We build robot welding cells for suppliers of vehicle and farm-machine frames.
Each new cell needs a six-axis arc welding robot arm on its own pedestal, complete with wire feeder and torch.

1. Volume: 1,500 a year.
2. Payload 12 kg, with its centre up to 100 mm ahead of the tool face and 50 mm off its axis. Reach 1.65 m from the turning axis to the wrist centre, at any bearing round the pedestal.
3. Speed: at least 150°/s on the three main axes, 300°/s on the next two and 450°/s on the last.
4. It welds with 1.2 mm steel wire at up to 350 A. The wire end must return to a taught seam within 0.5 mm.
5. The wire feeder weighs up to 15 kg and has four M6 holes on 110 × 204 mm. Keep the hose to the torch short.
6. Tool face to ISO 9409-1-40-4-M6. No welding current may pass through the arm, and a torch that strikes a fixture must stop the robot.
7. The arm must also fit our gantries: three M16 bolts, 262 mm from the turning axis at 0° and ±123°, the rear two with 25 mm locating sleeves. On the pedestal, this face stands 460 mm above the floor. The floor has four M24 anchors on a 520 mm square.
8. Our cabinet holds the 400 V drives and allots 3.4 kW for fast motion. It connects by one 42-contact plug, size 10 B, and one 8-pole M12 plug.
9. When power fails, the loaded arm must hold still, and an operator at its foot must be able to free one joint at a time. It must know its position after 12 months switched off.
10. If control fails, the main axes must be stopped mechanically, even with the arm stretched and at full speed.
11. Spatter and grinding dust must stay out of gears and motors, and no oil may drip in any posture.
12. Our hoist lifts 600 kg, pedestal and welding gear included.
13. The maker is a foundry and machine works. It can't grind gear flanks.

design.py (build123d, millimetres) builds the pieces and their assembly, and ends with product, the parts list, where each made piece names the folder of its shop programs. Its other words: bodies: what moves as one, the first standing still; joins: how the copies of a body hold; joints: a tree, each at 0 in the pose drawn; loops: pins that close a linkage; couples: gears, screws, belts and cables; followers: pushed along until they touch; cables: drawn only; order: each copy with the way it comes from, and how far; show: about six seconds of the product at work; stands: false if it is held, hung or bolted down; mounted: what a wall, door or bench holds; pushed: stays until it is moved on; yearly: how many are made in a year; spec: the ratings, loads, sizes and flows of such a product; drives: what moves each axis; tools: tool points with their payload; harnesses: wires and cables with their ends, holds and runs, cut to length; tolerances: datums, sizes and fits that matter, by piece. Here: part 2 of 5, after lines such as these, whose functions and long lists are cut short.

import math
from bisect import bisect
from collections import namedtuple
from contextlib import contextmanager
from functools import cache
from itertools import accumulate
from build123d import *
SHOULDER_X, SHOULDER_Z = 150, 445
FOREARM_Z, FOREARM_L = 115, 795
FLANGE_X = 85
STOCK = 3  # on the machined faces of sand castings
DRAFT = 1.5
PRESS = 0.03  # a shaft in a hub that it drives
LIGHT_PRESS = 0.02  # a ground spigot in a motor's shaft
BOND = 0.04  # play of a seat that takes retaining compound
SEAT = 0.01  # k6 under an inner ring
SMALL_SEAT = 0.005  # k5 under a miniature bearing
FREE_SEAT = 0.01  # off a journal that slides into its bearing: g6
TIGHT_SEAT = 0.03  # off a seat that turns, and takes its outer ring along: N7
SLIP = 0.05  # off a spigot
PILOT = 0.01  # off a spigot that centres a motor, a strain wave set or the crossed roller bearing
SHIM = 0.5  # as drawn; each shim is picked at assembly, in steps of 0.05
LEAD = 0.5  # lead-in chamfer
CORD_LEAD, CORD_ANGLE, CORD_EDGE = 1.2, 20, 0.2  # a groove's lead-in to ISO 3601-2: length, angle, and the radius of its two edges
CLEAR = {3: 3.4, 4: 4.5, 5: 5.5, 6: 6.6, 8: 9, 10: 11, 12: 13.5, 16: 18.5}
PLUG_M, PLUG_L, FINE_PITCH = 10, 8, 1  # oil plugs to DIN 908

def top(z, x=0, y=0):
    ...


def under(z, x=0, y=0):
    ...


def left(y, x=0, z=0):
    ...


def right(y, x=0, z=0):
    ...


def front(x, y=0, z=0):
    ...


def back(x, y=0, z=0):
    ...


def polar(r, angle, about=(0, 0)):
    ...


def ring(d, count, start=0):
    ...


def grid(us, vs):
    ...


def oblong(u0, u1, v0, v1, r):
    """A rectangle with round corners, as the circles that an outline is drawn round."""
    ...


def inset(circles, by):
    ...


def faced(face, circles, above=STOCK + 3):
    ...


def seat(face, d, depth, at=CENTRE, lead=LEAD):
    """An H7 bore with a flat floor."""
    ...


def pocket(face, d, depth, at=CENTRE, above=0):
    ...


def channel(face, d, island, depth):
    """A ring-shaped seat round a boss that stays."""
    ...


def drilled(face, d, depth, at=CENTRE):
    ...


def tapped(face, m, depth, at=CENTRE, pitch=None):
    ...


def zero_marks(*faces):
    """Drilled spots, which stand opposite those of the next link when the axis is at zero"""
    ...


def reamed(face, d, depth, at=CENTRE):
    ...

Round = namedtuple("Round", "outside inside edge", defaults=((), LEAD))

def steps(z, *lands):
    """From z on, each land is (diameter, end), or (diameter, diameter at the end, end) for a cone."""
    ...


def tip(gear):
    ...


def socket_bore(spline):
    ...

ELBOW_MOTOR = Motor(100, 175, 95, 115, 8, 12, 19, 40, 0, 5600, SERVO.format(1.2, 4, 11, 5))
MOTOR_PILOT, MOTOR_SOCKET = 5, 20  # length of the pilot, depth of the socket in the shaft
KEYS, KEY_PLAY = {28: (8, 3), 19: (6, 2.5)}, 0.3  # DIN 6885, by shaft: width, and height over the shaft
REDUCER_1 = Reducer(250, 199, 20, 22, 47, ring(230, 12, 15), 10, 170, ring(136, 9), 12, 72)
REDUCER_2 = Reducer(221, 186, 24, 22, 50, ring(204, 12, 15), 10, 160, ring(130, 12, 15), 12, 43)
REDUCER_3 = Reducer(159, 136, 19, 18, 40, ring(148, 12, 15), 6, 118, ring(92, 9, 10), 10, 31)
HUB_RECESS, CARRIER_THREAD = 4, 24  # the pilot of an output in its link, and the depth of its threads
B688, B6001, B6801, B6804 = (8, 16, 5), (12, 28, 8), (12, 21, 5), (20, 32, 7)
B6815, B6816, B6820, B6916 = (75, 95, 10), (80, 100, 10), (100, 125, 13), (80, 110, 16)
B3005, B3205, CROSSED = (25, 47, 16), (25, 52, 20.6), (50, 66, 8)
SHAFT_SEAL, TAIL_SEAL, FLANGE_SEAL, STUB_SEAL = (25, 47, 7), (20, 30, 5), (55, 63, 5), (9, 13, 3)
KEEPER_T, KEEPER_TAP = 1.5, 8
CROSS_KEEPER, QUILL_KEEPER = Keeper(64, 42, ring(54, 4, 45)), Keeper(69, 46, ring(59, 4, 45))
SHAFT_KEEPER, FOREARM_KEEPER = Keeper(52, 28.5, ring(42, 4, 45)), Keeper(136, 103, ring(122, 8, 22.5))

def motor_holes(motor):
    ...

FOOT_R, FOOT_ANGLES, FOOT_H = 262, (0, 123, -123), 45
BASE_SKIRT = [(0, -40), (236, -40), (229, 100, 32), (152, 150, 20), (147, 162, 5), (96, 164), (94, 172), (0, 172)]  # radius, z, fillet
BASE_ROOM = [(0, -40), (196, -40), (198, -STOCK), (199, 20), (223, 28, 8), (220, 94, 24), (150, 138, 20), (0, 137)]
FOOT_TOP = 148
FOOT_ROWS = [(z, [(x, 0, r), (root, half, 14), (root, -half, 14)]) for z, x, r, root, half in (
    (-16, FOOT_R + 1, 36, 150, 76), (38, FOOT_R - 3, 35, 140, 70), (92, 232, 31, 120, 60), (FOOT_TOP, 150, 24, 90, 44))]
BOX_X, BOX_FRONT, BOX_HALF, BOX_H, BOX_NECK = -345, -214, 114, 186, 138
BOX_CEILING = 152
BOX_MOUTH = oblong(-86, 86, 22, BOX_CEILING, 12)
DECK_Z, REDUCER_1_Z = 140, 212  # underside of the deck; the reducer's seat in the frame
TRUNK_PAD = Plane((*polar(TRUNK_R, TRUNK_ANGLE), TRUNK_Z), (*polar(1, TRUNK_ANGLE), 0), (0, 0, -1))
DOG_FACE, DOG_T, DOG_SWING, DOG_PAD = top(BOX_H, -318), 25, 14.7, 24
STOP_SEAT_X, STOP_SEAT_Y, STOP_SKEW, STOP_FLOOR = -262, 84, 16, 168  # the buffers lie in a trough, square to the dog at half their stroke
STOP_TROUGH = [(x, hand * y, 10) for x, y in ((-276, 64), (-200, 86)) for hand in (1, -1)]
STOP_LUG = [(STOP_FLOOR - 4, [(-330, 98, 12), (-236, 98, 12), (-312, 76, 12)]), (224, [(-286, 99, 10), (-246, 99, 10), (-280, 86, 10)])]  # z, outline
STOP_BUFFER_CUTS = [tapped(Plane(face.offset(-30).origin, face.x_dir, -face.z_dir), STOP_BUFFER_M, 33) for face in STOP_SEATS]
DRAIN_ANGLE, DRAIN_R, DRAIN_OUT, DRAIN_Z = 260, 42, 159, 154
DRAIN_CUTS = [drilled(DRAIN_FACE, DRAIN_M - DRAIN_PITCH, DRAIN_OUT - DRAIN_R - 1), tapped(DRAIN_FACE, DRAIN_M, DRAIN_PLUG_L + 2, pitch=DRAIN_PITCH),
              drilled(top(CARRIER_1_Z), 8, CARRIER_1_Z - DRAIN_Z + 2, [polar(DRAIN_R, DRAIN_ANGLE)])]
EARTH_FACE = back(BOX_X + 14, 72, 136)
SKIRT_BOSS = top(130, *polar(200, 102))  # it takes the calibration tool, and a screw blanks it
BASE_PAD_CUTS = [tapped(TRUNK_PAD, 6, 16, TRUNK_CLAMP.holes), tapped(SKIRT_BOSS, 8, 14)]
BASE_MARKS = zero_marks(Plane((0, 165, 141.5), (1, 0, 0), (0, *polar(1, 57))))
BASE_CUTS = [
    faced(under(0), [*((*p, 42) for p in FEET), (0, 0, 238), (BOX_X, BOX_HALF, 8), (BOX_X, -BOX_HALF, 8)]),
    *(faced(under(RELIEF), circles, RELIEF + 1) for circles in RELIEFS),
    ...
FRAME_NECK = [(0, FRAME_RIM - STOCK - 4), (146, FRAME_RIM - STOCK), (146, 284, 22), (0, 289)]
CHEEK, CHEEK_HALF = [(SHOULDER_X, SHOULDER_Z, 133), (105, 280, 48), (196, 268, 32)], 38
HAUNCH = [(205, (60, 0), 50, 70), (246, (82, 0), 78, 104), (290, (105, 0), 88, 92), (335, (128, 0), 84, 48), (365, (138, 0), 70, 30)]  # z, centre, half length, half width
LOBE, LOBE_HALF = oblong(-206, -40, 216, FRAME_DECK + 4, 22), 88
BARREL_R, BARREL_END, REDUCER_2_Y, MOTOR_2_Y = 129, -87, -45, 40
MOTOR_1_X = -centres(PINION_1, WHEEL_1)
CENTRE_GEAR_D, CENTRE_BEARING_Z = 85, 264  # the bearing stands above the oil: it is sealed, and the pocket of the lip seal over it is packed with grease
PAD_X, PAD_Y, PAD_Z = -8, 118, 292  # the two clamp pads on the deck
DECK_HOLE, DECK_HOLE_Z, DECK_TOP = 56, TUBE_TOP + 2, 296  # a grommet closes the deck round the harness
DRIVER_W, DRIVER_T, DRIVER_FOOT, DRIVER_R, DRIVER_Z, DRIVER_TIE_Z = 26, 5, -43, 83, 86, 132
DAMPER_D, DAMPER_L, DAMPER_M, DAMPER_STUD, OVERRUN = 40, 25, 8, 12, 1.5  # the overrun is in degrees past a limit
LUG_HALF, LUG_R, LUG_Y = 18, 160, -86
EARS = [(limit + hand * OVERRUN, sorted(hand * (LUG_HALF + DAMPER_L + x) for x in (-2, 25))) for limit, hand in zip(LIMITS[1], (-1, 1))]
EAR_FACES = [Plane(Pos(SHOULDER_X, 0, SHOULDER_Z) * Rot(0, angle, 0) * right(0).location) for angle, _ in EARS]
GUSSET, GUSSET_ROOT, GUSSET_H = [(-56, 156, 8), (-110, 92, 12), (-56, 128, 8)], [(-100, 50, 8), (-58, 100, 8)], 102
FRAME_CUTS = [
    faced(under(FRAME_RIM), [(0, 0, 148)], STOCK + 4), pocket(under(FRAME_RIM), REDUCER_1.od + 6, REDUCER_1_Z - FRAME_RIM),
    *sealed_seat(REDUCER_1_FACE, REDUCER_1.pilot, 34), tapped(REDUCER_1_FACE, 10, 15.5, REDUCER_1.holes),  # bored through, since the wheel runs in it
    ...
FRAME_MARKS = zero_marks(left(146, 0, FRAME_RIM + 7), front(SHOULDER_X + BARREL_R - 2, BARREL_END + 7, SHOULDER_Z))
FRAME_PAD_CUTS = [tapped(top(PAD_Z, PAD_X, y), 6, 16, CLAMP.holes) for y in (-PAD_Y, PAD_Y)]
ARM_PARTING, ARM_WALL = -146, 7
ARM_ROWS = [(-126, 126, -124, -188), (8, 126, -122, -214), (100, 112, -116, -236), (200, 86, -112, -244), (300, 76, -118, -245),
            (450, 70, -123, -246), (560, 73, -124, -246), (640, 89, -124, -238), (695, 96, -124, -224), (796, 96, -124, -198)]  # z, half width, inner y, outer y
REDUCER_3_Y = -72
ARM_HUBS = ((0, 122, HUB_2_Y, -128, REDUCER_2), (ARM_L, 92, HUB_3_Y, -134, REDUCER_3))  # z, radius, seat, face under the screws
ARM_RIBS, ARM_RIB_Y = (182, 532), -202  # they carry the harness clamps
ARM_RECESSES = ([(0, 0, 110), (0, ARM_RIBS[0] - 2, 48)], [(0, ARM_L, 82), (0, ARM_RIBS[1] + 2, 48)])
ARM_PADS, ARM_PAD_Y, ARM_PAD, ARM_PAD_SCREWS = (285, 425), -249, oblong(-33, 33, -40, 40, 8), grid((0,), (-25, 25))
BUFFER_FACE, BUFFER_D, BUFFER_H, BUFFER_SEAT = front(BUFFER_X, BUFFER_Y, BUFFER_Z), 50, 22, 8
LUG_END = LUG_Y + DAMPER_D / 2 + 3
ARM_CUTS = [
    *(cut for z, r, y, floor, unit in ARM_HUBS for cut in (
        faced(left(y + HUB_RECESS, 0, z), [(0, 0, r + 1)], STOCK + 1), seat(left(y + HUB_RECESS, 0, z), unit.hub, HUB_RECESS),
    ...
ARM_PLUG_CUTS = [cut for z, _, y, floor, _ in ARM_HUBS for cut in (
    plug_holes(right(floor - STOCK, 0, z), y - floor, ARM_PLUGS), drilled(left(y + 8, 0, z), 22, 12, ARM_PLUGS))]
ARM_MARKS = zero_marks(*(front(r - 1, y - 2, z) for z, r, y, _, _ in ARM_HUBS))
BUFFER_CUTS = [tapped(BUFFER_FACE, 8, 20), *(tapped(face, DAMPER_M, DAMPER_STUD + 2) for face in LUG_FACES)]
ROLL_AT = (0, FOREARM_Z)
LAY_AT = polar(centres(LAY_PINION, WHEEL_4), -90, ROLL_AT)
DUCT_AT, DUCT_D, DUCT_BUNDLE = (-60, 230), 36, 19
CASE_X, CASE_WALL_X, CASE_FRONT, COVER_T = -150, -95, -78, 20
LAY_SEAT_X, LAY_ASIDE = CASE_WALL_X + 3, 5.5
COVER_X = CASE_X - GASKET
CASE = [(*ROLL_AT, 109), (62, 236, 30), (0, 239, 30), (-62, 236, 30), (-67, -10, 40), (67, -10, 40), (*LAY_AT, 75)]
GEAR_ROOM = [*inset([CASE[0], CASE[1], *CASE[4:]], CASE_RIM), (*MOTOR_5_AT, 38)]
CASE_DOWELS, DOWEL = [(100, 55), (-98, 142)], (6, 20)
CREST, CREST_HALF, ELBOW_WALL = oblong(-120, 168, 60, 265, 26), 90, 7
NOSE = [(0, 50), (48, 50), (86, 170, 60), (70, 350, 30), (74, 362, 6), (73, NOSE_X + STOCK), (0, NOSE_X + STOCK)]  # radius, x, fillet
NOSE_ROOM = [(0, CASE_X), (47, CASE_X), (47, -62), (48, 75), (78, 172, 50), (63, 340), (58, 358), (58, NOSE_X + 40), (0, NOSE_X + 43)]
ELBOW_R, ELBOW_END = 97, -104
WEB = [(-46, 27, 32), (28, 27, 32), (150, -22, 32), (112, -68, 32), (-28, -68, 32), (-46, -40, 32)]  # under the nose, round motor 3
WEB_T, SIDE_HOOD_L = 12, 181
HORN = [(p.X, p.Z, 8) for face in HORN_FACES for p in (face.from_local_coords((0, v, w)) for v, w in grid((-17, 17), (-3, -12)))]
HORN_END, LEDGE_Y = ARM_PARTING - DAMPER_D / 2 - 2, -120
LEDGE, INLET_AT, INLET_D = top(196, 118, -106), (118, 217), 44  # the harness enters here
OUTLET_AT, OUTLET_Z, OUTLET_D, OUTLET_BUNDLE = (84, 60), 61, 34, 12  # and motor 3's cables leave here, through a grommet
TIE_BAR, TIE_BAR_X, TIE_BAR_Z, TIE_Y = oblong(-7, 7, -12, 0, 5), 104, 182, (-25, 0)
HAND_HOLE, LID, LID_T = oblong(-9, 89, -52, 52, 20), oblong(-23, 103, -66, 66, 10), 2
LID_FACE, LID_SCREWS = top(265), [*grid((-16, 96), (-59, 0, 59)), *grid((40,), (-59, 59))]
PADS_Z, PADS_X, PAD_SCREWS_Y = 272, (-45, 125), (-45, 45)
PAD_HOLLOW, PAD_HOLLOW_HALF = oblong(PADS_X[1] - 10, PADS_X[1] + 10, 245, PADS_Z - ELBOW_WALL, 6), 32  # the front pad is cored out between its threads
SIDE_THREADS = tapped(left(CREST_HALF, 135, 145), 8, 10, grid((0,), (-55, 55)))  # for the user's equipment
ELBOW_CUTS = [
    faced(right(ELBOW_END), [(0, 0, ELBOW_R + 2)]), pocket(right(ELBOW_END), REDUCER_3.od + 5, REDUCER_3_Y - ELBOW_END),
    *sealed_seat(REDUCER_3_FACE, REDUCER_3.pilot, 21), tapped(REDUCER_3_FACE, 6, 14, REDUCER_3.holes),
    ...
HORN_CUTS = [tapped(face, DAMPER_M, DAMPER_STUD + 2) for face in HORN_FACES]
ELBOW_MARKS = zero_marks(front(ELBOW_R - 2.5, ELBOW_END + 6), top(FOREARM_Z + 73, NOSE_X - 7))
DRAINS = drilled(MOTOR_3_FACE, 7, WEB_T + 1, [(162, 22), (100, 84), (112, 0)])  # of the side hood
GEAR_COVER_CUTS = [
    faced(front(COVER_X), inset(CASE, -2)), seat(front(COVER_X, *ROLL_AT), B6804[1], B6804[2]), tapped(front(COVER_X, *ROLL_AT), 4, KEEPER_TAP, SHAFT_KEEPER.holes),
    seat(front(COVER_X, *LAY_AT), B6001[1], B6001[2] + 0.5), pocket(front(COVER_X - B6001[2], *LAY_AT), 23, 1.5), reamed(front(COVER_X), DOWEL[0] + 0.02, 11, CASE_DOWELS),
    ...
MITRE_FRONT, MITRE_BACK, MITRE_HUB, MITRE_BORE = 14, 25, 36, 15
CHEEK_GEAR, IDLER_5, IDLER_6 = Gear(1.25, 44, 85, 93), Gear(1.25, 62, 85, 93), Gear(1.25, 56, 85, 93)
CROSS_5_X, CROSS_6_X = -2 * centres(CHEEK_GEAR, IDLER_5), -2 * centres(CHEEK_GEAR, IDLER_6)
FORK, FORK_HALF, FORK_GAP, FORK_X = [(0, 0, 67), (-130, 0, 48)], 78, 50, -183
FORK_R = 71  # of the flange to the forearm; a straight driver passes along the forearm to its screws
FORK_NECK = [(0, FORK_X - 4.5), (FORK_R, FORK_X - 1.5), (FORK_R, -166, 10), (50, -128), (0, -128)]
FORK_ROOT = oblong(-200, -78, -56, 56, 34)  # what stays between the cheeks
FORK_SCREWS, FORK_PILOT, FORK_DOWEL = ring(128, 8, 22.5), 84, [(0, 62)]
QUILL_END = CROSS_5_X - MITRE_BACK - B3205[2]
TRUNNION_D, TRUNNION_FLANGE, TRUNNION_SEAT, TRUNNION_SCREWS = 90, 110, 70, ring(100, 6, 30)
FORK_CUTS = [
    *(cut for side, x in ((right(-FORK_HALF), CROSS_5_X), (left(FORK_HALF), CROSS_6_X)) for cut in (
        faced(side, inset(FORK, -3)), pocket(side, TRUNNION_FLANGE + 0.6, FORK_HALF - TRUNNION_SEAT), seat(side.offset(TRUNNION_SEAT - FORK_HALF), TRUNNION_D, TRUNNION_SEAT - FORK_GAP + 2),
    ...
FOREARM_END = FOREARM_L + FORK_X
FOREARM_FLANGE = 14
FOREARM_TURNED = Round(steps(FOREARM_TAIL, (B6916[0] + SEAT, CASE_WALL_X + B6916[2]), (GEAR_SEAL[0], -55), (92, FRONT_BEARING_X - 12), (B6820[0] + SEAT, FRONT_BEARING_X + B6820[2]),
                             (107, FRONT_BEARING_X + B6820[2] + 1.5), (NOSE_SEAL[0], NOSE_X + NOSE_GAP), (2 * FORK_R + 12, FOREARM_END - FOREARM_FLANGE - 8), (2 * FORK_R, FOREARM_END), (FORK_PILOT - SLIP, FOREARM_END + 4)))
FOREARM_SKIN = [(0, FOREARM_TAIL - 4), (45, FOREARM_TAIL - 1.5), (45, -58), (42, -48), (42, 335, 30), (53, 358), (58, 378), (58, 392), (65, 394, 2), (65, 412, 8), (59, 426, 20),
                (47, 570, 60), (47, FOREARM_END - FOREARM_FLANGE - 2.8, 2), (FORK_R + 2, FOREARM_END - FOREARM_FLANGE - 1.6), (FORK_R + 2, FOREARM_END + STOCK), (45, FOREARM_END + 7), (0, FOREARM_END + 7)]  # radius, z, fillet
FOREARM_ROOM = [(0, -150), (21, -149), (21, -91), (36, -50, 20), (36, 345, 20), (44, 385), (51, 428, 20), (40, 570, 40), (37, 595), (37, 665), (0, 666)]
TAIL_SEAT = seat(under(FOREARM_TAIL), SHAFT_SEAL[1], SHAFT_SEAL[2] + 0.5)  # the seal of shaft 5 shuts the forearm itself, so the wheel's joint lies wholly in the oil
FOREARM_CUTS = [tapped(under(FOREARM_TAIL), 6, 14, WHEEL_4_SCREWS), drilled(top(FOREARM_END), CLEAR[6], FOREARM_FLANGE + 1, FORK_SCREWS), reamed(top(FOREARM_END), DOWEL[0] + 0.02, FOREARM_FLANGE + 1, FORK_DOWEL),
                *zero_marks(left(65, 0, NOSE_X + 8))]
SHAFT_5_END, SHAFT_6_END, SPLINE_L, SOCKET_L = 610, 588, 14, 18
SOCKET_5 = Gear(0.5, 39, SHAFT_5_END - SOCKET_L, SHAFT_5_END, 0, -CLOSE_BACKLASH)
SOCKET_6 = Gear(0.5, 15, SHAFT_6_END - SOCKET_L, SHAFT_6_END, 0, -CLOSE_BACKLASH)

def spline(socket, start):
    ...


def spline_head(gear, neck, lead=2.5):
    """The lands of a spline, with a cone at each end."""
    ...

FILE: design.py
# Wrist shafts, along z from the apex of their mitre gears
MITRE_SEAT, JOURNAL, BEARING_END = MITRE_BORE + PRESS, B3005[0] + SEAT, MITRE_BACK + B3005[2]
QUILL_SPLINE, STUB_SPLINE = spline(SOCKET_5, FOREARM_L + CROSS_5_X - SHAFT_5_END + 1), spline(SOCKET_6, SHAFT_6_END - FOREARM_L - CROSS_6_X - SPLINE_L - 1)
QUILL_NECK, SMALL_NECK = 16, 6  # the hob runs out here
# A lip seal in the quill's end keeps the grease in the wrist; it passes over the stub's spline, and runs on its hardened, ground shank
QUILL_BORE, STUB_LAND = STUB_SEAL[0] + 1, (STUB_SPLINE.end + 6, STUB_SPLINE.end + 14)
QUILL = Round(steps(MITRE_FRONT, (MITRE_SEAT, MITRE_BACK), (JOURNAL, MITRE_BACK + B3205[2]), (QUILL_NECK, QUILL_SPLINE.start), *spline_head(QUILL_SPLINE, QUILL_NECK)),
              steps(MITRE_FRONT, (QUILL_BORE, QUILL_SPLINE.end - STUB_SEAL[2] - LEAD), (STUB_SEAL[1], QUILL_SPLINE.end)))
STUB = Round(steps(STUB_SPLINE.start, *spline_head(STUB_SPLINE, SMALL_NECK), (SMALL_NECK, STUB_SPLINE.end + 3), (SMALL_NECK, STUB_SEAL[0], STUB_LAND[0]),
                   (STUB_SEAL[0], MITRE_FRONT), (MITRE_SEAT, MITRE_BACK), (JOURNAL, BEARING_END)))
GEAR_BORE = 11
CROSS_SHAFT = Round(steps(MITRE_FRONT, (MITRE_SEAT, MITRE_BACK), (JOURNAL, BEARING_END), (29, FORK_HALF - B3005[2]), (JOURNAL, FORK_HALF + 1), (18, CHEEK_GEAR.start), (GEAR_BORE + PRESS, CHEEK_GEAR.end)))
IDLER_PIN = Round(steps(FORK_HALF - 14, (8 + PRESS, FORK_HALF), (14, IDLER_5.start), (12 + SEAT, IDLER_5.end)), (), 0.3)

# Strain wave cup sets 25 and 20, 50 to 1: z = 0 is the circular spline's face on the cup's side
Wave = namedtuple("Wave", "od width holes screw cup pd boss bore boss_holes boss_screw boss_t hub hub_out shaft pilot", defaults=(0,))
WAVE_5 = Wave(85, 10, ring(75, 12, 15), 4, 21.8, 63.5, 40, 20, ring(30, 8), 6, 5.3, 25, 5.2, 11)
WAVE_6 = Wave(70, 7.5, ring(62, 12, 15), 3, 21.3, 50.8, 32, 16, ring(24, 8), 5, 4.3, 21, 4.7, 9, 54)
WAVE_RATIO = 50  # the hubs of the wave generators are pressed on; their Oldham couplings are not drawn

# Tilt housing and its trunnions
TILT_R, TILT_HALF, TILT_FRONT, TILT_BACK, NOSE_D = 55, 48, 56, -52, 90
TILT_BEARING_Y, TILT_SEAT_D = TILT_HALF - B6815[2], B6815[1] - TIGHT_SEAT
CUP_5_Y = TILT_BEARING_Y - 0.5
SPLINE_5_Y = CUP_5_Y + WAVE_5.cup
PLATE_5_Y = SPLINE_5_Y + WAVE_5.width
INPUT_BEARING_Y = 76
SPLINE_6_X, PILOT_BEARING_X = 41.5, 23.5
CUP_6_X = SPLINE_6_X + WAVE_6.cup
# Both rings of the crossed roller bearing are clamped: the outer between nose and cap, the inner between hub and flange; a gap stays in each pair
CROSSED_X, NOSE_END, CLAMP_GAP = 66, 80, 0.2
CROSSED_END, NOSE_BORE = CROSSED_X + CROSSED[2], 61
NOSE_SPLIT = CROSSED_END - 1.5
NOSE_SCREWS = [polar(40, a) for a in (50, 90, 130, 230, 270, 310)]
CAP_D, CAP_T, CAP_SCREWS = 66, 4, ring(56, 4, 45)
DRIVE_SKIN, SUPPORT_SKIN = (steps(TILT_BEARING_Y, (B6815[0] - FREE_SEAT, TILT_HALF + shim), (80, FORK_GAP), (TRUNNION_D - PILOT, TRUNNION_SEAT), (TRUNNION_FLANGE, FORK_HALF))
                            for shim in (0, SHIM))  # the shim is picked to preload both bearings by 0.05
DRIVE_TRUNNION = Round(DRIVE_SKIN, steps(TILT_BEARING_Y, (66, SPLINE_5_Y), (WAVE_5.od, FORK_HALF)))
SUPPORT_TRUNNION = Round(SUPPORT_SKIN, steps(TILT_BEARING_Y, (66, 58), (24, FORK_HALF - 2 * B6001[2]), (B6001[1] + BOND, FORK_HALF)))
TRUNNION_SINK = 4  # the screws' heads lie flush, clear of the cast covers
TRUNNION_CUTS = [pocket(top(FORK_HALF), 7.5, TRUNNION_SINK, TRUNNION_SCREWS), drilled(top(FORK_HALF), CLEAR[4], 9, TRUNNION_SCREWS)]
DRIVE_TRUNNION_CUTS = [*TRUNNION_CUTS, tapped(top(SPLINE_5_Y), 4, 7.2, WAVE_5.holes)]
PLATE_5_FACE = SPLINE_5_Y + 19
BEARING_PLATE = Round(steps(PLATE_5_Y, (WAVE_5.od - PILOT, PLATE_5_FACE), (40, INPUT_BEARING_Y + B6001[2])),
                      steps(PLATE_5_Y, (66, PLATE_5_Y + 2), (26, INPUT_BEARING_Y), (B6001[1] + BOND, INPUT_BEARING_Y + B6001[2])))
BEARING_PLATE_CUTS = [drilled(top(PLATE_5_FACE), CLEAR[4], 10, WAVE_5.holes)]
BOSS_5_Y = CUP_5_Y + B688[2]
WAVE_SHAFT_5 = Round(steps(CUP_5_Y, (B688[0] + SMALL_SEAT, BOSS_5_Y), (10, SPLINE_5_Y), (WAVE_5.shaft + LIGHT_PRESS, PLATE_5_Y + WAVE_5.hub_out), (15, INPUT_BEARING_Y),
                           (12 + SEAT, CHEEK_GEAR.start), (GEAR_BORE + PRESS, CHEEK_GEAR.end)), (), 0.3)
SPINDLE_SOCKET, HUB_SPLINE = SOCKET_6._replace(start=TILT_HALF - SOCKET_L, end=TILT_HALF), spline(SOCKET_6, TILT_HALF - SPLINE_L - 1)
HUB_SHAFT = Round(steps(HUB_SPLINE.start, *spline_head(HUB_SPLINE, SMALL_NECK), (SMALL_NECK, HUB_SPLINE.end + 3), (SMALL_NECK, 10, HUB_SPLINE.end + 8), (10, 59),
                        (15, FORK_HALF - 2 * B6001[2]), (12 + SEAT, CHEEK_GEAR.start), (GEAR_BORE + PRESS, CHEEK_GEAR.end)), (), 0.3)
TILT_SPINDLE = Round(steps(MITRE_FRONT, (MITRE_SEAT, MITRE_BACK), (JOURNAL, TILT_HALF)), steps(MITRE_FRONT, (socket_bore(SPINDLE_SOCKET), TILT_HALF)), 0.3)
WAVE_SHAFT_6 = Round(steps(-SPLINE_6_X, (WAVE_6.shaft + LIGHT_PRESS, WAVE_6.width + WAVE_6.hub_out - SPLINE_6_X), (12 + SEAT, -PILOT_BEARING_X), (14, MITRE_FRONT), (MITRE_SEAT, MITRE_BACK), (JOURNAL, BEARING_END)), (), 0.3)
TILT_CAP = Round(steps(BEARING_END + 0.1, (B3005[1] - SLIP, -TILT_BACK), (CAP_D, CAP_T - TILT_BACK)), steps(BEARING_END + 0.1, (40, -TILT_BACK), (0, CAP_T - TILT_BACK)))
TILT_CAP_CUTS = [drilled(top(CAP_T - TILT_BACK), CLEAR[4], CAP_T + 1, CAP_SCREWS)]
# The nose carries the circular spline as well as the output, so that the two splines are meshed on the bench and take the wave generator last
NOSE_SPIGOT, NOSE_FLOOR = 71, SPLINE_6_X - WAVE_6.width - 3.5
BEARING_NOSE = Round(steps(SPLINE_6_X, (NOSE_SPIGOT - PILOT, TILT_FRONT), (NOSE_D, NOSE_SPLIT - CLAMP_GAP)),
                     steps(SPLINE_6_X, (WAVE_6.pilot, TILT_FRONT), (NOSE_BORE, CROSSED_X), (CROSSED[1], NOSE_SPLIT - CLAMP_GAP)), 0.3)
NOSE_CAP = Round(steps(NOSE_SPLIT, (NOSE_D, NOSE_END - 4), (NOSE_D, 80, NOSE_END)),
                 steps(NOSE_SPLIT, (CROSSED[1] + SLIP, CROSSED_END), (NOSE_BORE, NOSE_END - FLANGE_SEAL[2]), (FLANGE_SEAL[1], NOSE_END)), 0.3)
NOSE_SCREW_X = 76
BEARING_NOSE_CUTS = [drilled(top(NOSE_SPLIT), CLEAR[4], NOSE_SPLIT - TILT_FRONT + 1, NOSE_SCREWS), tapped(under(SPLINE_6_X), WAVE_6.screw, 10, WAVE_6.holes)]
NOSE_CAP_CUTS = [pocket(top(NOSE_SCREW_X), 8, 0, NOSE_SCREWS, NOSE_END - NOSE_SCREW_X), drilled(top(NOSE_SCREW_X), CLEAR[4], NOSE_SCREW_X - NOSE_SPLIT + 1, NOSE_SCREWS)]
TILT_CUTS = [
    faced(right(-TILT_HALF), [(0, 0, TILT_R + 6)]), channel(right(-TILT_HALF), TILT_SEAT_D, WAVE_5.bore - PILOT, B6815[2]),  # the boss centres the flexspline
    channel(right(-TILT_BEARING_Y), 88, WAVE_5.bore - PILOT, 0.5)._replace(lead=0), tapped(right(-CUP_5_Y), WAVE_5.boss_screw, 18, WAVE_5.boss_holes),
    pocket(right(-TILT_HALF), 32, TILT_HALF - BOSS_5_Y), seat(right(-BOSS_5_Y), B688[1], B688[2] + 0.5, lead=0.3), pocket(right(-CUP_5_Y), 13, 1),
    faced(left(TILT_HALF), [(0, 0, TILT_R + 6)]), channel(left(TILT_HALF), TILT_SEAT_D, 63, B6815[2]), channel(left(TILT_BEARING_Y), 88, 63, 0.5)._replace(lead=0),
    pocket(left(TILT_HALF), 68, TILT_HALF - BEARING_END), seat(left(BEARING_END), B3005[1], B3005[2], lead=0.3), pocket(left(MITRE_BACK), 44.5, MITRE_BACK),
    tapped(left(BEARING_END), 4, KEEPER_TAP, CROSS_KEEPER.holes),
    faced(front(TILT_FRONT), [(0, 0, 50)]), seat(front(TILT_FRONT), NOSE_SPIGOT, TILT_FRONT - NOSE_FLOOR), pocket(front(NOSE_FLOOR), 53, NOSE_FLOOR - PILOT_BEARING_X - B6801[2]),
    seat(front(PILOT_BEARING_X + B6801[2]), B6801[1], 11, lead=0.3), tapped(front(TILT_FRONT), 4, 11.5, NOSE_SCREWS),  # this seat runs through into the gear room
    faced(back(TILT_BACK), oblong(-52, 52, -38, 38, 4)), seat(back(TILT_BACK), B3005[1], -TILT_BACK - MITRE_BACK), pocket(back(-MITRE_BACK), 44.5, MITRE_BACK), tapped(back(TILT_BACK), 4, 8, CAP_SCREWS)]

FORK_MARKS, TILT_MARKS = zero_marks(top(FORK[0][2] + 0.5, 0, FORK_GAP + 7)), zero_marks(top(TILT_R - 1, 0, TILT_HALF - 5))
NOSE_MARKS, FLANGE_MARKS = zero_marks(front(NOSE_D / 2, 0, CROSSED_X)), zero_marks(front(CROSSED[0] / 2, 0, FLANGE_X - 2.5))

# Tool flange to ISO 9409-1-40-4-M6: pilot 50 h8, bore 25 H7, dowel hole 6 H7
FLANGE_SCREWS, FLANGE_DOWEL, FLANGE_BORE, FLANGE_PILOT = ring(40, 4, 45), [(0, 20)], 25, 49.97
HUB_SCREWS, HUB_SCREW_X, FLANGE_SPIGOT = ring(40, 8, 22.5), CUP_6_X + 5, 14  # they draw the flange on from behind
OUTPUT_HUB = Round(steps(CUP_6_X - 3, (WAVE_6.bore - PILOT, CUP_6_X), (WAVE_6.boss, CUP_6_X + 0.7), (FLANGE_SEAL[0], CROSSED_X), (CROSSED[0] - PILOT, CROSSED_END - CLAMP_GAP)),
                   steps(CUP_6_X - 3, (0, CROSSED_END - 5), (FLANGE_SPIGOT, CROSSED_END - CLAMP_GAP)), 0.3)
OUTPUT_HUB_CUTS = [tapped(under(CUP_6_X), WAVE_6.boss_screw, 13, WAVE_6.boss_holes), pocket(under(HUB_SCREW_X), 7.5, 0, HUB_SCREWS, 5), drilled(under(HUB_SCREW_X), CLEAR[4], 7, HUB_SCREWS)]
TOOL_FLANGE = Round(steps(CROSSED_END - 4, (FLANGE_SPIGOT - PILOT, CROSSED_END), (FLANGE_SEAL[0], NOSE_END), (FLANGE_PILOT, FLANGE_X)),
                    steps(CROSSED_END - 4, (0, FLANGE_X - 6), (FLANGE_BORE, FLANGE_X)), 0.3)
TOOL_FLANGE_CUTS = [tapped(top(FLANGE_X), 6, 13.5, FLANGE_SCREWS), reamed(top(FLANGE_X), DOWEL[0], 12, FLANGE_DOWEL), tapped(under(CROSSED_END), 4, 7, HUB_SCREWS)]

# ---------------------------------------------------------------- welding gear: z along axis 6, the torch lies toward +y
COUPLING_END, DISC_END, SENSOR_END, SENSOR_D, SENSOR_FOOT = 165, 196, 305, 80, 11
COUPLING = Round(steps(FLANGE_X - 5, (FLANGE_BORE - SLIP, FLANGE_X), (64, 86, 100), (86, 118), (86, 70, 130), (70, 136), (70, 92, 147), (92, COUPLING_END)),
                 steps(FLANGE_X - 5, (0, FLANGE_X + 12), (54, COUPLING_END)))
DISC_SCREWS, SENSOR_SCREWS = ring(70, 4), ring(64, 4, 45)
DISC_DOWEL, SENSOR_DOWEL, DISC_BORE, DISC_SINK = [polar(36, 22.5)], [polar(24, 202.5)], 30, 15
INSERT_M, INSERT_L, WASHER_T = 8, 10, 1  # steel thread inserts for the sensor's screws, and washers under the disc's
COUPLING_CUTS = [drilled(under(FLANGE_X), CLEAR[6], 13, FLANGE_SCREWS), reamed(under(FLANGE_X, *FLANGE_DOWEL[0]), DOWEL[0] + 0.02, 13),
                 tapped(top(COUPLING_END), 5, 10, DISC_SCREWS), reamed(top(COUPLING_END), DOWEL[0], 11, DISC_DOWEL)]
INSULATING_DISC = Round(steps(COUPLING_END - 4, (54 - 0.1, COUPLING_END), (94, DISC_END)), steps(COUPLING_END - 4, (DISC_BORE, DISC_END)), 1)
DISC_CUTS = [pocket(top(DISC_END), 11, DISC_SINK, DISC_SCREWS), drilled(top(DISC_END - DISC_SINK), CLEAR[5], 17, DISC_SCREWS), tapped(top(DISC_END), INSERT_M, INSERT_L + 1, SENSOR_SCREWS, FINE_PITCH),
             reamed(top(DISC_END), DOWEL[0], 11, SENSOR_DOWEL), reamed(under(COUPLING_END, *DISC_DOWEL[0]), DOWEL[0] + 0.02, 11)]
HOLDER, HOLDER_T = [(0, 0, 40), (24, 80, 8), (-24, 80, 8)], 25
HOLDER_SCREWS, TORCH_SCREWS = ring(40, 4, 45), grid((-16, 16), (66,))
HOLDER_CUTS = [drilled(top(HOLDER_T), CLEAR[6], HOLDER_T + 1, HOLDER_SCREWS + TORCH_SCREWS), pocket(top(HOLDER_T), 12, 9, HOLDER_SCREWS)]
TORCH_Y, TORCH_TOP, TORCH_END, TORCH_D = 130, 200, 540, 54
DRIVE_Z, DRIVE_D, DRIVE_END = 370, 62, -52
NECK_D, NECK_WALL, NECK_IN, NECK_STRAIGHT, NECK_R, NECK_ANGLE, NECK_TAIL = 18, 4, 25, 155, 55, 45, 30
# The neck, its nut and its wear parts are the torch maker's. An insulating union nut draws the neck's keyed collar onto the body's spigot
NECK_NUT, NUT_M, NUT_PITCH, SPIGOT_L, COLLAR_D, COLLAR_END, NECK_KEY = 24, 32, 1.5, 10, 26, 14, 4
NECK_END = Pos(0, -NECK_R, NECK_STRAIGHT) * Rot(NECK_ANGLE, 0, 0) * Pos(0, NECK_R, NECK_TAIL)
# The torch head, along z from the neck's end; the contact tip has the usual M6 thread
SHANK_M, DIFFUSER_M, NOZZLE_M, LINER_D, LINER_BORE = NECK_D - 2 * NECK_WALL, 12, 18, 4, 1.6
GAS_DIFFUSER = Round(steps(-8, (SHANK_M, 0), (DIFFUSER_M, 12), (10, 24)), steps(-8, (5, 24)), 0.3)
DIFFUSER_CUTS = [tapped(top(24), 6, 6.5), drilled(front(5.5, 0, 14.5), 2, 12)]
NOZZLE_INSULATOR = Round(steps(0, (22, 2), (NOZZLE_M, 12)), steps(0, (DIFFUSER_M, 12)), 0.3)
GAS_NOZZLE = Round(steps(2, (22, 30), (22, 17, 46)), steps(2, (NOZZLE_M, 14), (17, 30), (17, 14, 46)), 0.3)
CONTACT_TIP = Round(steps(18, (6, 24), (8, 40), (8, 5, 46)), steps(18, (1.4, 46)), 0.2)
FEEDER, FEEDER_RAIL = (190, 186, 128), 12  # length, width, height
FEEDER_PORTS = [((8, 96), 50, 16), ((-68, 66), 24, 22), ((-70, 118), 14, 12)]  # torch, control and gas: place, diameter, length
FEEDER_X, FEEDER_SCREWS = 55, grid((-15, 95), (-102, 102))
BRACKET_T, BRACKET = 4, (-136, 150, -112, 116)  # x from, to; y from, to
BRACKET_SIDE, BRACKET_BEND = 126, 5
BRACKET_APRON, BRACKET_TAIL = (-52, 112, 92), (72, 112, 155)  # its flange: x from, to, length
HOSE_D, TIE_D = 38, 9
HOSE_TIES = [(555, 76, 166), (700, 88, 176), (835, 82, 182)]  # rubbing rings, beside the forearm
# An eye under two of the wrist's screws carries the torch's hose, which slides in a slit bush
EYE_AT, EYE_HOLE, EYE_T, EYE_SCREWS = polar(100, 125), 52, 4, FORK_SCREWS[2:4]
PLUG_H, PLUG_GLAND, PLUG_SKIRT, SIGNAL_PLUG_L = 56, (32, 24), 6, 52  # the floor cables' plugs


# ================================================================ sketches and features
def outline(circles):
    """The face inside a band drawn taut round circles (u, v, radius)."""
    if len(circles) == 1:
        return Face(Wire.make_circle(circles[0][2], top(0, *circles[0][:2])))
    here, angle, band = max(circles, key=lambda c: c[0] + c[2] + 1e-6 * c[1]), 1e-6, []
    spans = []
    while not spans or angle < spans[0][2] + 2 * math.pi - 1e-6:
        turns = [((math.atan2(c[1] - here[1], c[0] - here[0]) - math.acos((here[2] - c[2]) / d) - angle + 1e-9) % (2 * math.pi), c)
                 for c in circles if (d := math.dist(c[:2], here[:2])) > abs(here[2] - c[2]) + 1e-9]
        turn_by, there = min(turns)
        angle += turn_by - 1e-9
        spans.append((here, there, angle))
        here = there
    for (a, b, start), (_, _, end) in zip(spans, spans[1:]):
        p, q, m, r = ((*polar(c[2], math.degrees(t), c), 0) for c, t in ((a, start), (b, start), (b, (start + end) / 2), (b, end)))
        band += [Edge.make_line(p, q), Edge.make_three_point_arc(q, m, r)]
    return Face(Wire(band))


def profile(points):
    """A closed sketch through points (u, v), with a fillet where a third number is given."""
    face = Face(Wire.make_polygon([p[:2] for p in points]))
    for u, v, r in (p for p in points if len(p) > 2):
        face = face.fillet_2d(r, [face.vertices().sort_by_distance((u, v, 0))[0]])
    return face


def spun(points, at=Plane.XY):
    """A half section (radius, z, fillet) revolved about the z of a plane."""
    return at * Solid.revolve(Plane.XZ * profile(points), 360, Axis.Z)


def slab(face, circles, height, edge=0, draft=DRAFT):
    """A drafted pad on a face, its top edge rounded."""
    pad = Solid.extrude_taper(outline(circles), (0, 0, height), draft)
    return face * (pad.fillet(edge, pad.faces().sort_by(Axis.Z)[-1].edges()) if edge else pad)


def across(circles, half, edge=0, y=0):
    """An outline in x and z, drafted both ways from the parting at y."""
    return slab(right(y), circles, half, edge) + slab(left(y), [(x, -z, r) for x, z, r in circles], half, edge)


def prism(face, circles, height):
    return face * Solid.extrude(outline(circles), (0, 0, height))


def grooves(piece):
    """The four corners of each square groove in the outside of a turned piece."""
    fours = zip(*(piece.outside[k:] for k in range(4)))
    return [(a, b, c, d) for a, b, c, d in fours if a[1] == b[1] and c[1] == d[1] and a[0] > b[0] == c[0] < d[0]]


def half_section(piece):
    """The (radius, z) corners of a turned piece; its square outside corners are chamfered, but for those of grooves."""
    sharp = [Vector(d / 2, z) for groove in grooves(piece) for d, z in groove]
    inside = piece.inside or [(0, piece.outside[0][1]), (0, piece.outside[-1][1])]
    points = [Vector(d / 2, z) for d, z in (*piece.outside, *inside[::-1])]
    corners = []
    for a, b, c in zip(points[-1:] + points, points, points[1:] + points):
        u, v = b - a, c - b
        size = min(piece.edge, 0.45 * u.length, 0.45 * v.length)
        square = size and b.X > 0 and b not in sharp and u.normalized().cross(v.normalized()).Z > 0.99
        corners += [b - u.normalized() * size, b + v.normalized() * size] if square else [b]
    return [(round(p.X, 4), round(p.Y, 4)) for p in corners]


def turn(piece, mode=Mode.ADD):
    revolve(Plane.XZ * profile(half_section(piece)), Axis.Z, mode=mode)


def pilot_hole(cut):
    """Diameter and depth of the drill that goes before a tap or a reamer."""
    if cut.kind == "tap":
        return round(cut.d - cut.pitch + 0.01, 1), cut.depth + 2 * cut.pitch
    return (round(cut.d - 0.2, 1) if cut.d < 13 else math.ceil(2 * cut.d - 1) / 2, cut.depth + 1) if cut.kind == "ream" else (cut.d, cut.depth)


def cone_section(cut):
    """The half section of a lead-in, from the face to the groove's wall, with both edges rounded."""
    r, flare = cut.d / 2, cut.depth * math.tan(math.radians(CORD_ANGLE))
    low, wide = -cut.depth - CORD_EDGE, r + flare + CORD_EDGE
    return [(0, low), (r, low), (r, -cut.depth, CORD_EDGE), (r + flare, 0, CORD_EDGE), (wide, 0), (wide, CORD_EDGE), (0, CORD_EDGE)]


def cutter(cut):
    """What a machined feature takes away."""
    if cut.kind == "cone":
        return [spun(cone_section(cut), cut.face)]
    if cut.kind == "face":
        return [prism(cut.face, cut.at, cut.above)]
    if cut.kind == "slot":
        return [prism(cut.face.offset(-cut.depth), [(*p, cut.d / 2) for p in cut.at], cut.depth + 1)]
    r, inner = (cut.d[0] / 2, cut.d[1] / 2) if cut.kind == "channel" else (cut.d / 2, 0)
    mouth = [(r + cut.lead, 0), (r, -cut.lead)] if cut.lead else [(r, cut.above)]
    end = [(inner, -cut.depth)]
    if cut.kind in ("drill", "tap", "ream"):
        d, deep = pilot_hole(cut)
        end = [(d / 2, -cut.depth), (d / 2, -deep)] * (cut.kind != "drill") + [(0, -deep - 0.3 * d)]
    tool = spun([(inner, cut.above), *mouth, (r, -cut.depth), *end])
    return [cut.face.location * Pos(*p) * tool for p in cut.at]


def machine(cuts):
    """Faces first, then bores and pockets, then holes."""
    for kinds in (("face",), ("pocket", "channel"), ("seat", "slot", "cone"), ("drill", "tap", "ream")):
        if tools := [tool for cut in cuts if cut.kind in kinds for tool in cutter(cut)]:
            add(tools, mode=Mode.SUBTRACT)


def flank(gear, r):
    """Half the angle of an involute tooth at radius r, in degrees; pressure angle 20."""
    pitch, pressure = gear.module * gear.teeth / 2, math.radians(20)
    roll = math.acos(min(1, pitch * math.cos(pressure) / r))
    thick = gear.module * (math.pi / 2 + 2 * gear.shift * math.tan(pressure)) - gear.backlash
    return math.degrees(thick / (2 * pitch) + math.tan(pressure) - pressure - math.tan(roll) + roll)


def cut_teeth(gear):
    """Takes the tooth gaps out of a turned blank; a tooth stands on +x."""
    m, step = gear.module, 360 / gear.teeth
    root, outer = m * (gear.teeth / 2 - 1.25 + gear.shift), tip(gear) / 2 + 0.1
    foot = max(root, m * gear.teeth / 2 * math.cos(math.radians(20)))
    side = [(r, flank(gear, r)) for r in (root, foot, (2 * foot + outer) / 3, outer)]
    rise, fall = [(*polar(r, a), 0) for r, a in side], [(*polar(r, step - a), 0) for r, a in side]
    floor = [rise[1], rise[0], fall[0], fall[1]] if foot > root else [rise[1], fall[1]]
    arcs = (rise[1:], (rise[-1], (*polar(outer, step / 2), 0), fall[-1]), fall[1:])
    gap = Face(Wire([*(Edge.make_three_point_arc(*p) for p in arcs), *(Edge.make_line(a, b) for a, b in zip(floor, floor[1:]))]))
    extrude([Pos(0, 0, gear.start) * Rot(0, 0, step * k) * gap for k in range(gear.teeth)], gear.end - gear.start, (0, 0, 1), mode=Mode.SUBTRACT)


def socket_corners(socket):
    """The section of the broach for a spline's socket; a tooth of the spline stands on +x."""
    radii = [socket_bore(socket) / 2 + socket.module * rise for rise in (-0.1, 0.55, 1, 1.4, 1.8, 2.2)]
    side = [(r, flank(socket, r)) for r in radii]
    return [polar(r, 360 * k / socket.teeth + hand * a) for k in range(socket.teeth) for hand in (-1, 1) for r, a in side[::-hand]]


def parallel_key(motor, play):
    """The key on a motor's shaft, toward +x; with play, its way in the hub."""
    width, high = KEYS[motor.shaft]
    with Locations((0, 0, MOTOR_PILOT + 2)):
        Box(motor.shaft / 2 + high + play, width, motor.reach - MOTOR_PILOT - (2 if play else 3), align=(Align.MIN, Align.CENTER, Align.MIN), mode=Mode.SUBTRACT if play else Mode.ADD)


def turned(piece, cuts=(), gear=None, keyed=None, socket=None):
    with BuildPart() as part:
        turn(piece)
        machine(cuts)
        if keyed:
            parallel_key(*keyed)
        if gear:
            cut_teeth(gear)
        if socket:
            extrude(top(socket.start) * profile(socket_corners(socket)), socket.end - socket.start, (0, 0, 1), mode=Mode.SUBTRACT)
    return part.part


def blend(body, radius):
    """Adds a body, with a fillet where it meets what is there."""
    add(body)
    fillet(edges(Select.NEW), radius)


def cast(skin, cores, cuts):
    with BuildPart() as casting:
        add(skin)
        for core in cores:
            add(core, mode=Mode.SUBTRACT)
        machine(cuts)
    return casting.part


def strip(points, t, radii):
    """The section of a bent sheet: its middle line runs through points, and each square bend has an inside radius."""
    line = [Vector(p) for p in points]
    ways = [(b - a).normalized() for a, b in zip(line, line[1:])]
    sides = []
    for hand in (1, -1):
        normals = [Vector(-w.Y, w.X) * (hand * t / 2) for w in ways]
        bends = [(*tuple(p + m + n)[:2], r if u.cross(v).Z * hand > 0 else r + t) for p, m, n, u, v, r in zip(line[1:], normals, normals[1:], ways, ways[1:], radii)]
        sides.append([tuple(line[0] + normals[0])[:2], *bends, tuple(line[-1] + normals[-1])[:2]])
    return profile(sides[0] + sides[1][::-1])


def pierce(face, d, points, depth=10, about=(0, 0)):
    with Locations(face), Locations(about), Locations(*points):
        Cylinder(d / 2, 2 * depth, mode=Mode.SUBTRACT)

def arm_section(z, half, inner, outer, fullness=5):
    """A full, nearly square section of the lower arm; both halves lean in from the parting."""
    halves = []
    for high in (inner - ARM_PARTING, outer - ARM_PARTING):
        lean = min(math.tan(math.radians(2)) * abs(high), 0.6 * half)
        turns = [k * math.pi / 400 for k in range(401)]
        rise = [abs(math.sin(t)) ** (2 / fullness) if 0 < k < 400 else 0 for k, t in enumerate(turns)]
        fine = [Vector((half - lean * r) * math.copysign(abs(math.cos(t)) ** (2 / fullness), math.cos(t)), ARM_PARTING + high * r, z) for t, r in zip(turns, rise)]
        run = [0, *accumulate((b - a).length for a, b in zip(fine, fine[1:]))]
        spots = [(bisect(run, s := run[-1] * k / 14) - 1, s) for k in range(1, 14)]
        points = [fine[0], *(fine[i] + (fine[i + 1] - fine[i]) * ((s - run[i]) / (run[i + 1] - run[i])) for i, s in spots), fine[-1]]
        ways = [Vector(-lean, way * high, 0).normalized() * (run[-1] / 14) for way in (1, -1)]
        halves.append(Edge.make_spline(points, ways, parameters=list(range(15)), scale=False))
    return Wire(halves)


def arm_loft(rows, count):
    """A loft through even sections, on curves that pass through the rows without overshoot."""
    spans = [math.hypot(b[0] - a[0], b[1] - a[1]) for a, b in zip(rows, rows[1:])]
    rates = [[(v - u) / h for u, v in zip(a, b)] for a, b, h in zip(rows, rows[1:], spans)]
    slopes = [rates[0], *([2 * p * q / (p + q) if p * q > 0 else 0 for p, q in zip(a, b)] for a, b in zip(rates, rates[1:])), rates[-1]]
    sections = []
    for i in range(count):
        s, k = i * sum(spans) / (count - 1), 0
        while k < len(spans) - 1 and s > spans[k]:
            s, k = s - spans[k], k + 1
        t, h = s / spans[k], spans[k]
        sections.append(arm_section(*((1 + 2 * t) * (1 - t) ** 2 * a + t * (1 - t) ** 2 * h * p + t * t * (3 - 2 * t) * b + t * t * (t - 1) * h * q
                                      for a, b, p, q in zip(rows[k], rows[k + 1], slopes[k], slopes[k + 1]))))
    return Solid.make_loft(sections)


def arm_end(row, way):
    """Rows that close the arm round a hub."""
    z, half, inner, outer = row
    return [(z + way * half * (1 - math.sqrt(1 - f * f)), half * f, *(ARM_PARTING + (y - ARM_PARTING) * (1 - 1.3 * (1 - f) ** 4) for y in (inner, outer)))
            for f in (0.12, 0.2, 0.3, 0.4, 0.5, 0.6, 0.7, 0.8, 0.87, 0.93)][::way]


# ================================================================ castings: skin, cores, machining
@cache
def base_skin():
    with BuildPart() as foot:
        loft([top(z) * outline(circles) for z, circles in FOOT_ROWS])
    with BuildPart() as skin:
        add(Rot(0, 0, 60) * spun(BASE_SKIRT))
        for a in FOOT_ANGLES:
            blend(Rot(0, 0, a) * foot.part, 10)
        blend(slab(top(-16), oblong(BOX_FRONT - 40, -110, -BOX_HALF + 8, BOX_HALF - 8, 22), BOX_NECK + 16, 14), 10)
        split(bisect_by=top(-STOCK))
        add([Rot(0, 0, a) * slab(under(FOOT_TOP), [(FOOT_R, 0, 27), (FOOT_R + 50, 0, 44)], FOOT_TOP - FOOT_H - 2, 3, 2) for a in FOOT_ANGLES], mode=Mode.SUBTRACT)  # room for the bolts
        add(slab(top(-STOCK), oblong(BOX_X - 30, BOX_FRONT, -BOX_HALF - 2, BOX_HALF + 2, 22), BOX_H + 1, 10))
        add(slab(top(STOP_FLOOR - 1), STOP_TROUGH, BOX_H - STOP_FLOOR, draft=-3), mode=Mode.SUBTRACT)
        add([Solid.make_loft([(top(z) * outline([(x, hand * y, r) for x, y, r in circles])).wire() for z, circles in STOP_LUG], True) for hand in (1, -1)])
        add(slab(DOG_FACE.offset(-STOCK), [(0, 0, DOG_PAD)], 2 * STOCK))
        add(slab(SKIRT_BOSS.offset(-28), [(0, 0, 12)], 28, 3))
        add(Rot(0, 0, DRAIN_ANGLE) * slab(top(DRAIN_Z - 13), oblong(110, DRAIN_OUT, -16, 16, 5), 26, 3))
    return skin.part


@cache
def base_cores():
    with BuildPart() as core:
        add(spun(BASE_ROOM))
        add(prism(front(BOX_X - 10), BOX_MOUTH, 40))
        add(prism(front(BOX_X + 16), oblong(-102, 102, 10, BOX_CEILING, 14), BOX_FRONT - BOX_X - 32))
        add(prism(front(BOX_FRONT - 30), oblong(-92, 92, 12, BOX_NECK - 12, 14), 100))
        add(slab(top(-STOCK), oblong(BOX_X - 45, BOX_X + 20, -BOX_HALF - 10, BOX_HALF + 10, 4), BOX_H + 12, draft=1) & prism(back(BOX_X - STOCK), oblong(-150, 150, -20, 220, 5), 60))  # print
        add(slab(TRUNK_PAD.offset(-75), oblong(-37, 37, -13, 13, 10), 75 + STOCK), mode=Mode.SUBTRACT)
        x, y, z = EARTH_FACE.origin
        add(prism(front(x - 2), [(y, z, 9), (y + 32, z, 9), (y, z + 20, 9), (y + 32, z + 20, 9)], 22), mode=Mode.SUBTRACT)
    return [core.part]


def make_base():
    return cast(base_skin(), base_cores(), BASE_CUTS + BASE_PAD_CUTS + STOP_BUFFER_CUTS + DRAIN_CUTS + BASE_MARKS)


@cache
def frame_skin():
    with BuildPart() as skin:
        add(spun(FRAME_NECK))
        blend(across(LOBE, LOBE_HALF, 12), 10)
        blend(Solid.make_loft([Wire([Edge.make_ellipse(a, b, top(z, *at))]) for z, at, a, b in HAUNCH]), 10)
        blend(across(CHEEK, CHEEK_HALF, 16), 10)
        add(slab(right(0, SHOULDER_X, SHOULDER_Z), [(0, 0, BARREL_R)], STOCK - BARREL_END))
        add(slab(left(0, SHOULDER_X, SHOULDER_Z), [(0, 0, 103)], MOTOR_2_Y + STOCK))
        add(across(oblong(PAD_X - 38, PAD_X + 38, 255, PAD_Z + 4, 8), PAD_Y + 16, 3))
        add(spun([(0, 280), (100, 281), (4 - DRIVER_FOOT, DECK_TOP + 2), (0, DECK_TOP + 3.5)]))
        for face, (_, (a, b)) in zip(EAR_FACES, EARS):
            add(slab(face, oblong(a, b, LUG_R - 30, LUG_R + 25, 6), DAMPER_D / 2 - LUG_Y - 1, 2))
            add(slab(face, oblong(a + 1, b - 1, 90, LUG_R, 6), -BARREL_END - 4, 2))
        add(slab(EAR_FACES[0], GUSSET + GUSSET_ROOT, -BARREL_END - 4, 2))
        add(slab(EAR_FACES[0], GUSSET, GUSSET_H, 2))
    return skin.part


@cache
def frame_cores():
    r1, r2 = REDUCER_1.od / 2, REDUCER_2.od / 2 - 0.5
    p1, p2 = REDUCER_1.pilot / 2 - STOCK, REDUCER_2.pilot / 2 - STOCK
    low, bearing = REDUCER_1_Z - STOCK, CENTRE_BEARING_Z - 2
    with BuildPart() as turret:
        add(spun([(0, 116), (r1, 120), (r1, low), (p1, low), (p1, 243), (136, 243, 6), (136, 267, 6), (60, 265), (55, bearing), (16, bearing), (16, 312), (0, 313)]))
        add(spun([(0, 237), (42, 237), (46, 243), (74, 243, 6), (74, 265, 6), (58, 265), (58, 318), (0, 320)], top(0, MOTOR_1_X)))
        add(slab(top(255), oblong(64, 150, -48, 48, 30), 55, 12))  # lightens the haunch
    shoulder = spun([(0, -77), (60, -75), (60, -14), (121, -14, 6), (121, 14, 6), (p2, 14), (p2, STOCK - REDUCER_2_Y), (r2, STOCK - REDUCER_2_Y), (r2, 90), (r2 - 2, 135), (0, 135)], right(0, SHOULDER_X, SHOULDER_Z))
    return [turret.part, shoulder]


def make_frame():
    return cast(frame_skin(), frame_cores(), FRAME_CUTS + FRAME_PAD_CUTS + FRAME_MARKS)


@cache
def lower_arm_skin():
    with BuildPart() as skin:
        add(arm_loft([*arm_end(ARM_ROWS[0], 1), *ARM_ROWS[1:-1], *arm_end(ARM_ROWS[-1], -1)], 44))
        for z, r, y, _, _ in ARM_HUBS:
            add(slab(left(ARM_PARTING - 2, 0, z), [(0, 0, r)], y + HUB_RECESS + STOCK - ARM_PARTING + 2))
        for z in ARM_PADS:
            add(slab(right(ARM_PAD_Y + 13, 0, z), ARM_PAD, 13 + STOCK))
        x, y, z = BUFFER_FACE.origin
        add(slab(right(ARM_PARTING - 1), oblong(x - 30, x + STOCK, z - 28, z + 28, 9), ARM_PARTING - y + 28, 5))
        add(slab(left(-120, 0, LUG_R), oblong(-LUG_HALF - STOCK, LUG_HALF + STOCK, -26, 26, 5), LUG_END + STOCK + 120))
    return skin.part


@cache
def lower_arm_cores():
    with BuildPart() as core:
        add(arm_loft([(z, half - ARM_WALL, min(inner - ARM_WALL, -127), outer + ARM_WALL) for z, half, inner, outer in ARM_ROWS[2:-2]], 20))
        for circles, (_, _, _, floor, _) in zip(ARM_RECESSES, ARM_HUBS):
            add(slab(right(floor - STOCK), circles, 150))
        for z in ARM_RIBS:
            add(prism(right(-100), oblong(-120, 120, z - 8, z + 8, 2), STOCK - 100 - ARM_RIB_Y), mode=Mode.SUBTRACT)
    return [core.part]


def make_lower_arm():
    return cast(lower_arm_skin(), lower_arm_cores(), ARM_CUTS + ARM_PLUG_CUTS + BUFFER_CUTS + ARM_MARKS)


@cache
def elbow_housing_skin():
    with BuildPart() as case:
        add(Pos(CASE_X, 0) * Rot(0, 0, DRAFT) * prism(front(-STOCK - 35), CASE, CASE_FRONT - CASE_X + STOCK + 35))
        fillet(case.faces().sort_by(Axis.X)[-1].edges(), 8)
        split(bisect_by=Plane((CASE_X - STOCK - 28, 0, 0), z_dir=(*polar(1, -DRAFT), 0)))
        split(bisect_by=left(0))
        mirror(about=Plane.XZ)
    with BuildPart() as skin:
        add(across(CREST, CREST_HALF, 20))
        blend(spun(NOSE, front(0, *ROLL_AT)), 16)
        add(case.part)
        add(slab(right(0), [(0, 0, ELBOW_R)], STOCK - ELBOW_END))
        add(slab(right(0), [*WEB, (290, 62, 14), (0, 80, 14)], WEB_T, 5))
        add(slab(left(0), oblong(-52, 52, -52, 80, 10), STOCK))
        add(slab(right(0), HORN, STOCK - HORN_END, draft=1))
        add(slab(right(0), [(CASE_FRONT, 60, 10)], CREST_HALF - 6))  # fills the corner between gear case and barrel
        x, y, z = LEDGE.origin
        add(slab(right(0), oblong(x - 37, x + 37, z - 26, z + 6, 8), STOCK - LEDGE_Y, 3))
        for x in PADS_X:
            add(across(oblong(x - 18, x + 18, 245, PADS_Z + 4, 7), 64, 3))
        add(across(oblong(-25, 105, 245, LID_FACE.origin.Z + 4, 3), 68, 1))
    return skin.part


@cache
def elbow_housing_cores():
    with BuildPart() as room:
        add(across(oblong(CASE_FRONT + 12, 168 - ELBOW_WALL, 60 + ELBOW_WALL, 265 - ELBOW_WALL, 20), CREST_HALF - ELBOW_WALL, 14))
        add(across(PAD_HOLLOW, PAD_HOLLOW_HALF, 4))
        add(spun([(0, 36), (62, 36), (ELBOW_R - 6, 48), (ELBOW_R - 6, 110), (0, 110)], right(0)), mode=Mode.SUBTRACT)
        add(spun(NOSE_ROOM, front(0, *ROLL_AT)))
        add(prism(front(CASE_X - 10), GEAR_ROOM, CASE_WALL_X + 6 - CASE_X + 10) - [
            spun([(r, -STOCK), (R, -STOCK), (R + 3, 8), (r, 8)], front(x, *at)) for x, at, r, R in ((CASE_WALL_X, ROLL_AT, 45, FOREARM_KEEPER.od / 2), (LAY_SEAT_X, LAY_AT, 0, 21))])
        add(prism(front(CASE_X - 10), [(*DUCT_AT, DUCT_D / 2)], 120))
        add(slab(right(-60), [(*INLET_AT, INLET_D / 2 + 1)], 62))
        add(prism(top(56), [(*OUTLET_AT, OUTLET_D / 2)], 30) & elbow_housing_skin())
        add(prism(LID_FACE.offset(-15), HAND_HOLE, 30) & elbow_housing_skin())
        add(prism(right(CREST_HALF, TIE_BAR_X, TIE_BAR_Z), TIE_BAR, 2 * CREST_HALF), mode=Mode.SUBTRACT)
        add([prism(SIDE_THREADS.face.offset(-16), [(*p, 8)], 16) for p in SIDE_THREADS.at], mode=Mode.SUBTRACT)
        add(elbow_housing_skin() & prism(back(CASE_X - STOCK), inset(CASE, -5), 40))  # print
    r, p = REDUCER_3.od / 2 - 0.5, REDUCER_3.pilot / 2 - STOCK
    with BuildPart() as barrel:
        add(spun([(0, -30), (42, -30), (43, -STOCK), (43, 16), (52, 16), (52, 46), (p, 54), (p, STOCK - REDUCER_3_Y), (r, STOCK - REDUCER_3_Y), (r, 107), (r - 2, 150), (0, 150)], right(0)))
        add(prism(right(-16), [(48, -20, 32), (-48, -20, 32), (0, -44, 42), (40, 22, 28), (-40, 22, 28)], 28))
        add([slab(right(-14), [(*p, 8.5)], 10, 3) for p in motor_holes(ELBOW_MOTOR)], mode=Mode.SUBTRACT)  # keep the motor's screws out of the oil
    return [room.part, barrel.part]


def make_elbow_housing():
    return cast(elbow_housing_skin(), elbow_housing_cores(), [*ELBOW_CUTS, *HORN_CUTS, DRAINS, SIDE_THREADS, *ELBOW_MARKS])


def gear_cover_skin():
    return slab(back(COVER_X + STOCK), CASE, COVER_T + 2 * STOCK)


def make_gear_cover():
    return cast(gear_cover_skin(), [], GEAR_COVER_CUTS)


def make_forearm():
    with BuildPart() as tube:
        add(spun(FOREARM_SKIN))
        add(spun(FOREARM_ROOM), mode=Mode.SUBTRACT)
        turn(FOREARM_TURNED, Mode.INTERSECT)
        z = FOREARM_END - FOREARM_FLANGE
        add(spun([(48, z - 5), (FORK_R + 8, z - 5), (FORK_R + 8, z), (48, z)]), mode=Mode.SUBTRACT)  # the face under the screws
        machine([TAIL_SEAT, *FOREARM_CUTS])
    return tube.part


@cache
def wrist_fork_skin():
    with BuildPart() as skin:
        add(across(inset(FORK, -2), FORK_HALF + STOCK))
        blend(spun(FORK_NECK, front(0)), 6)
    return skin.part


@cache
def wrist_fork_cores():
    with BuildPart() as gap:
        add(across(oblong(-112, 95, -95, 95, 8), FORK_GAP))
        add(across(FORK_ROOT, FORK_GAP + 5), mode=Mode.SUBTRACT)
        add(across([(0, 0, TRUNNION_D / 2 - 2)], FORK_HALF + 20))
    with BuildPart() as bores:
        add(across(oblong(CROSS_5_X - 21, CROSS_6_X + 22, -38, 38, 14), MITRE_BACK - STOCK, 5))
        for side in (right(0, CROSS_5_X), left(0, CROSS_6_X)):
            add(spun([(0, 5), (20.5, 5), (20.5, BEARING_END + 2), (36, BEARING_END + 3, 5), (36, 59, 5), (21.5, 60), (20.5, FORK_HALF + 25), (0, FORK_HALF + 25)], side))
        add(spun([(0, FORK_X - 33), (40, FORK_X - 30), (40, QUILL_END - 2), (23.5, QUILL_END - 2), (23.5, CROSS_5_X - 23), (19, CROSS_5_X - 18), (19, -87, 3), (0, -87)], front(0)))
    return [gap.part, bores.part]


def make_wrist_fork():
    return cast(wrist_fork_skin(), wrist_fork_cores(), FORK_CUTS + FORK_MARKS)
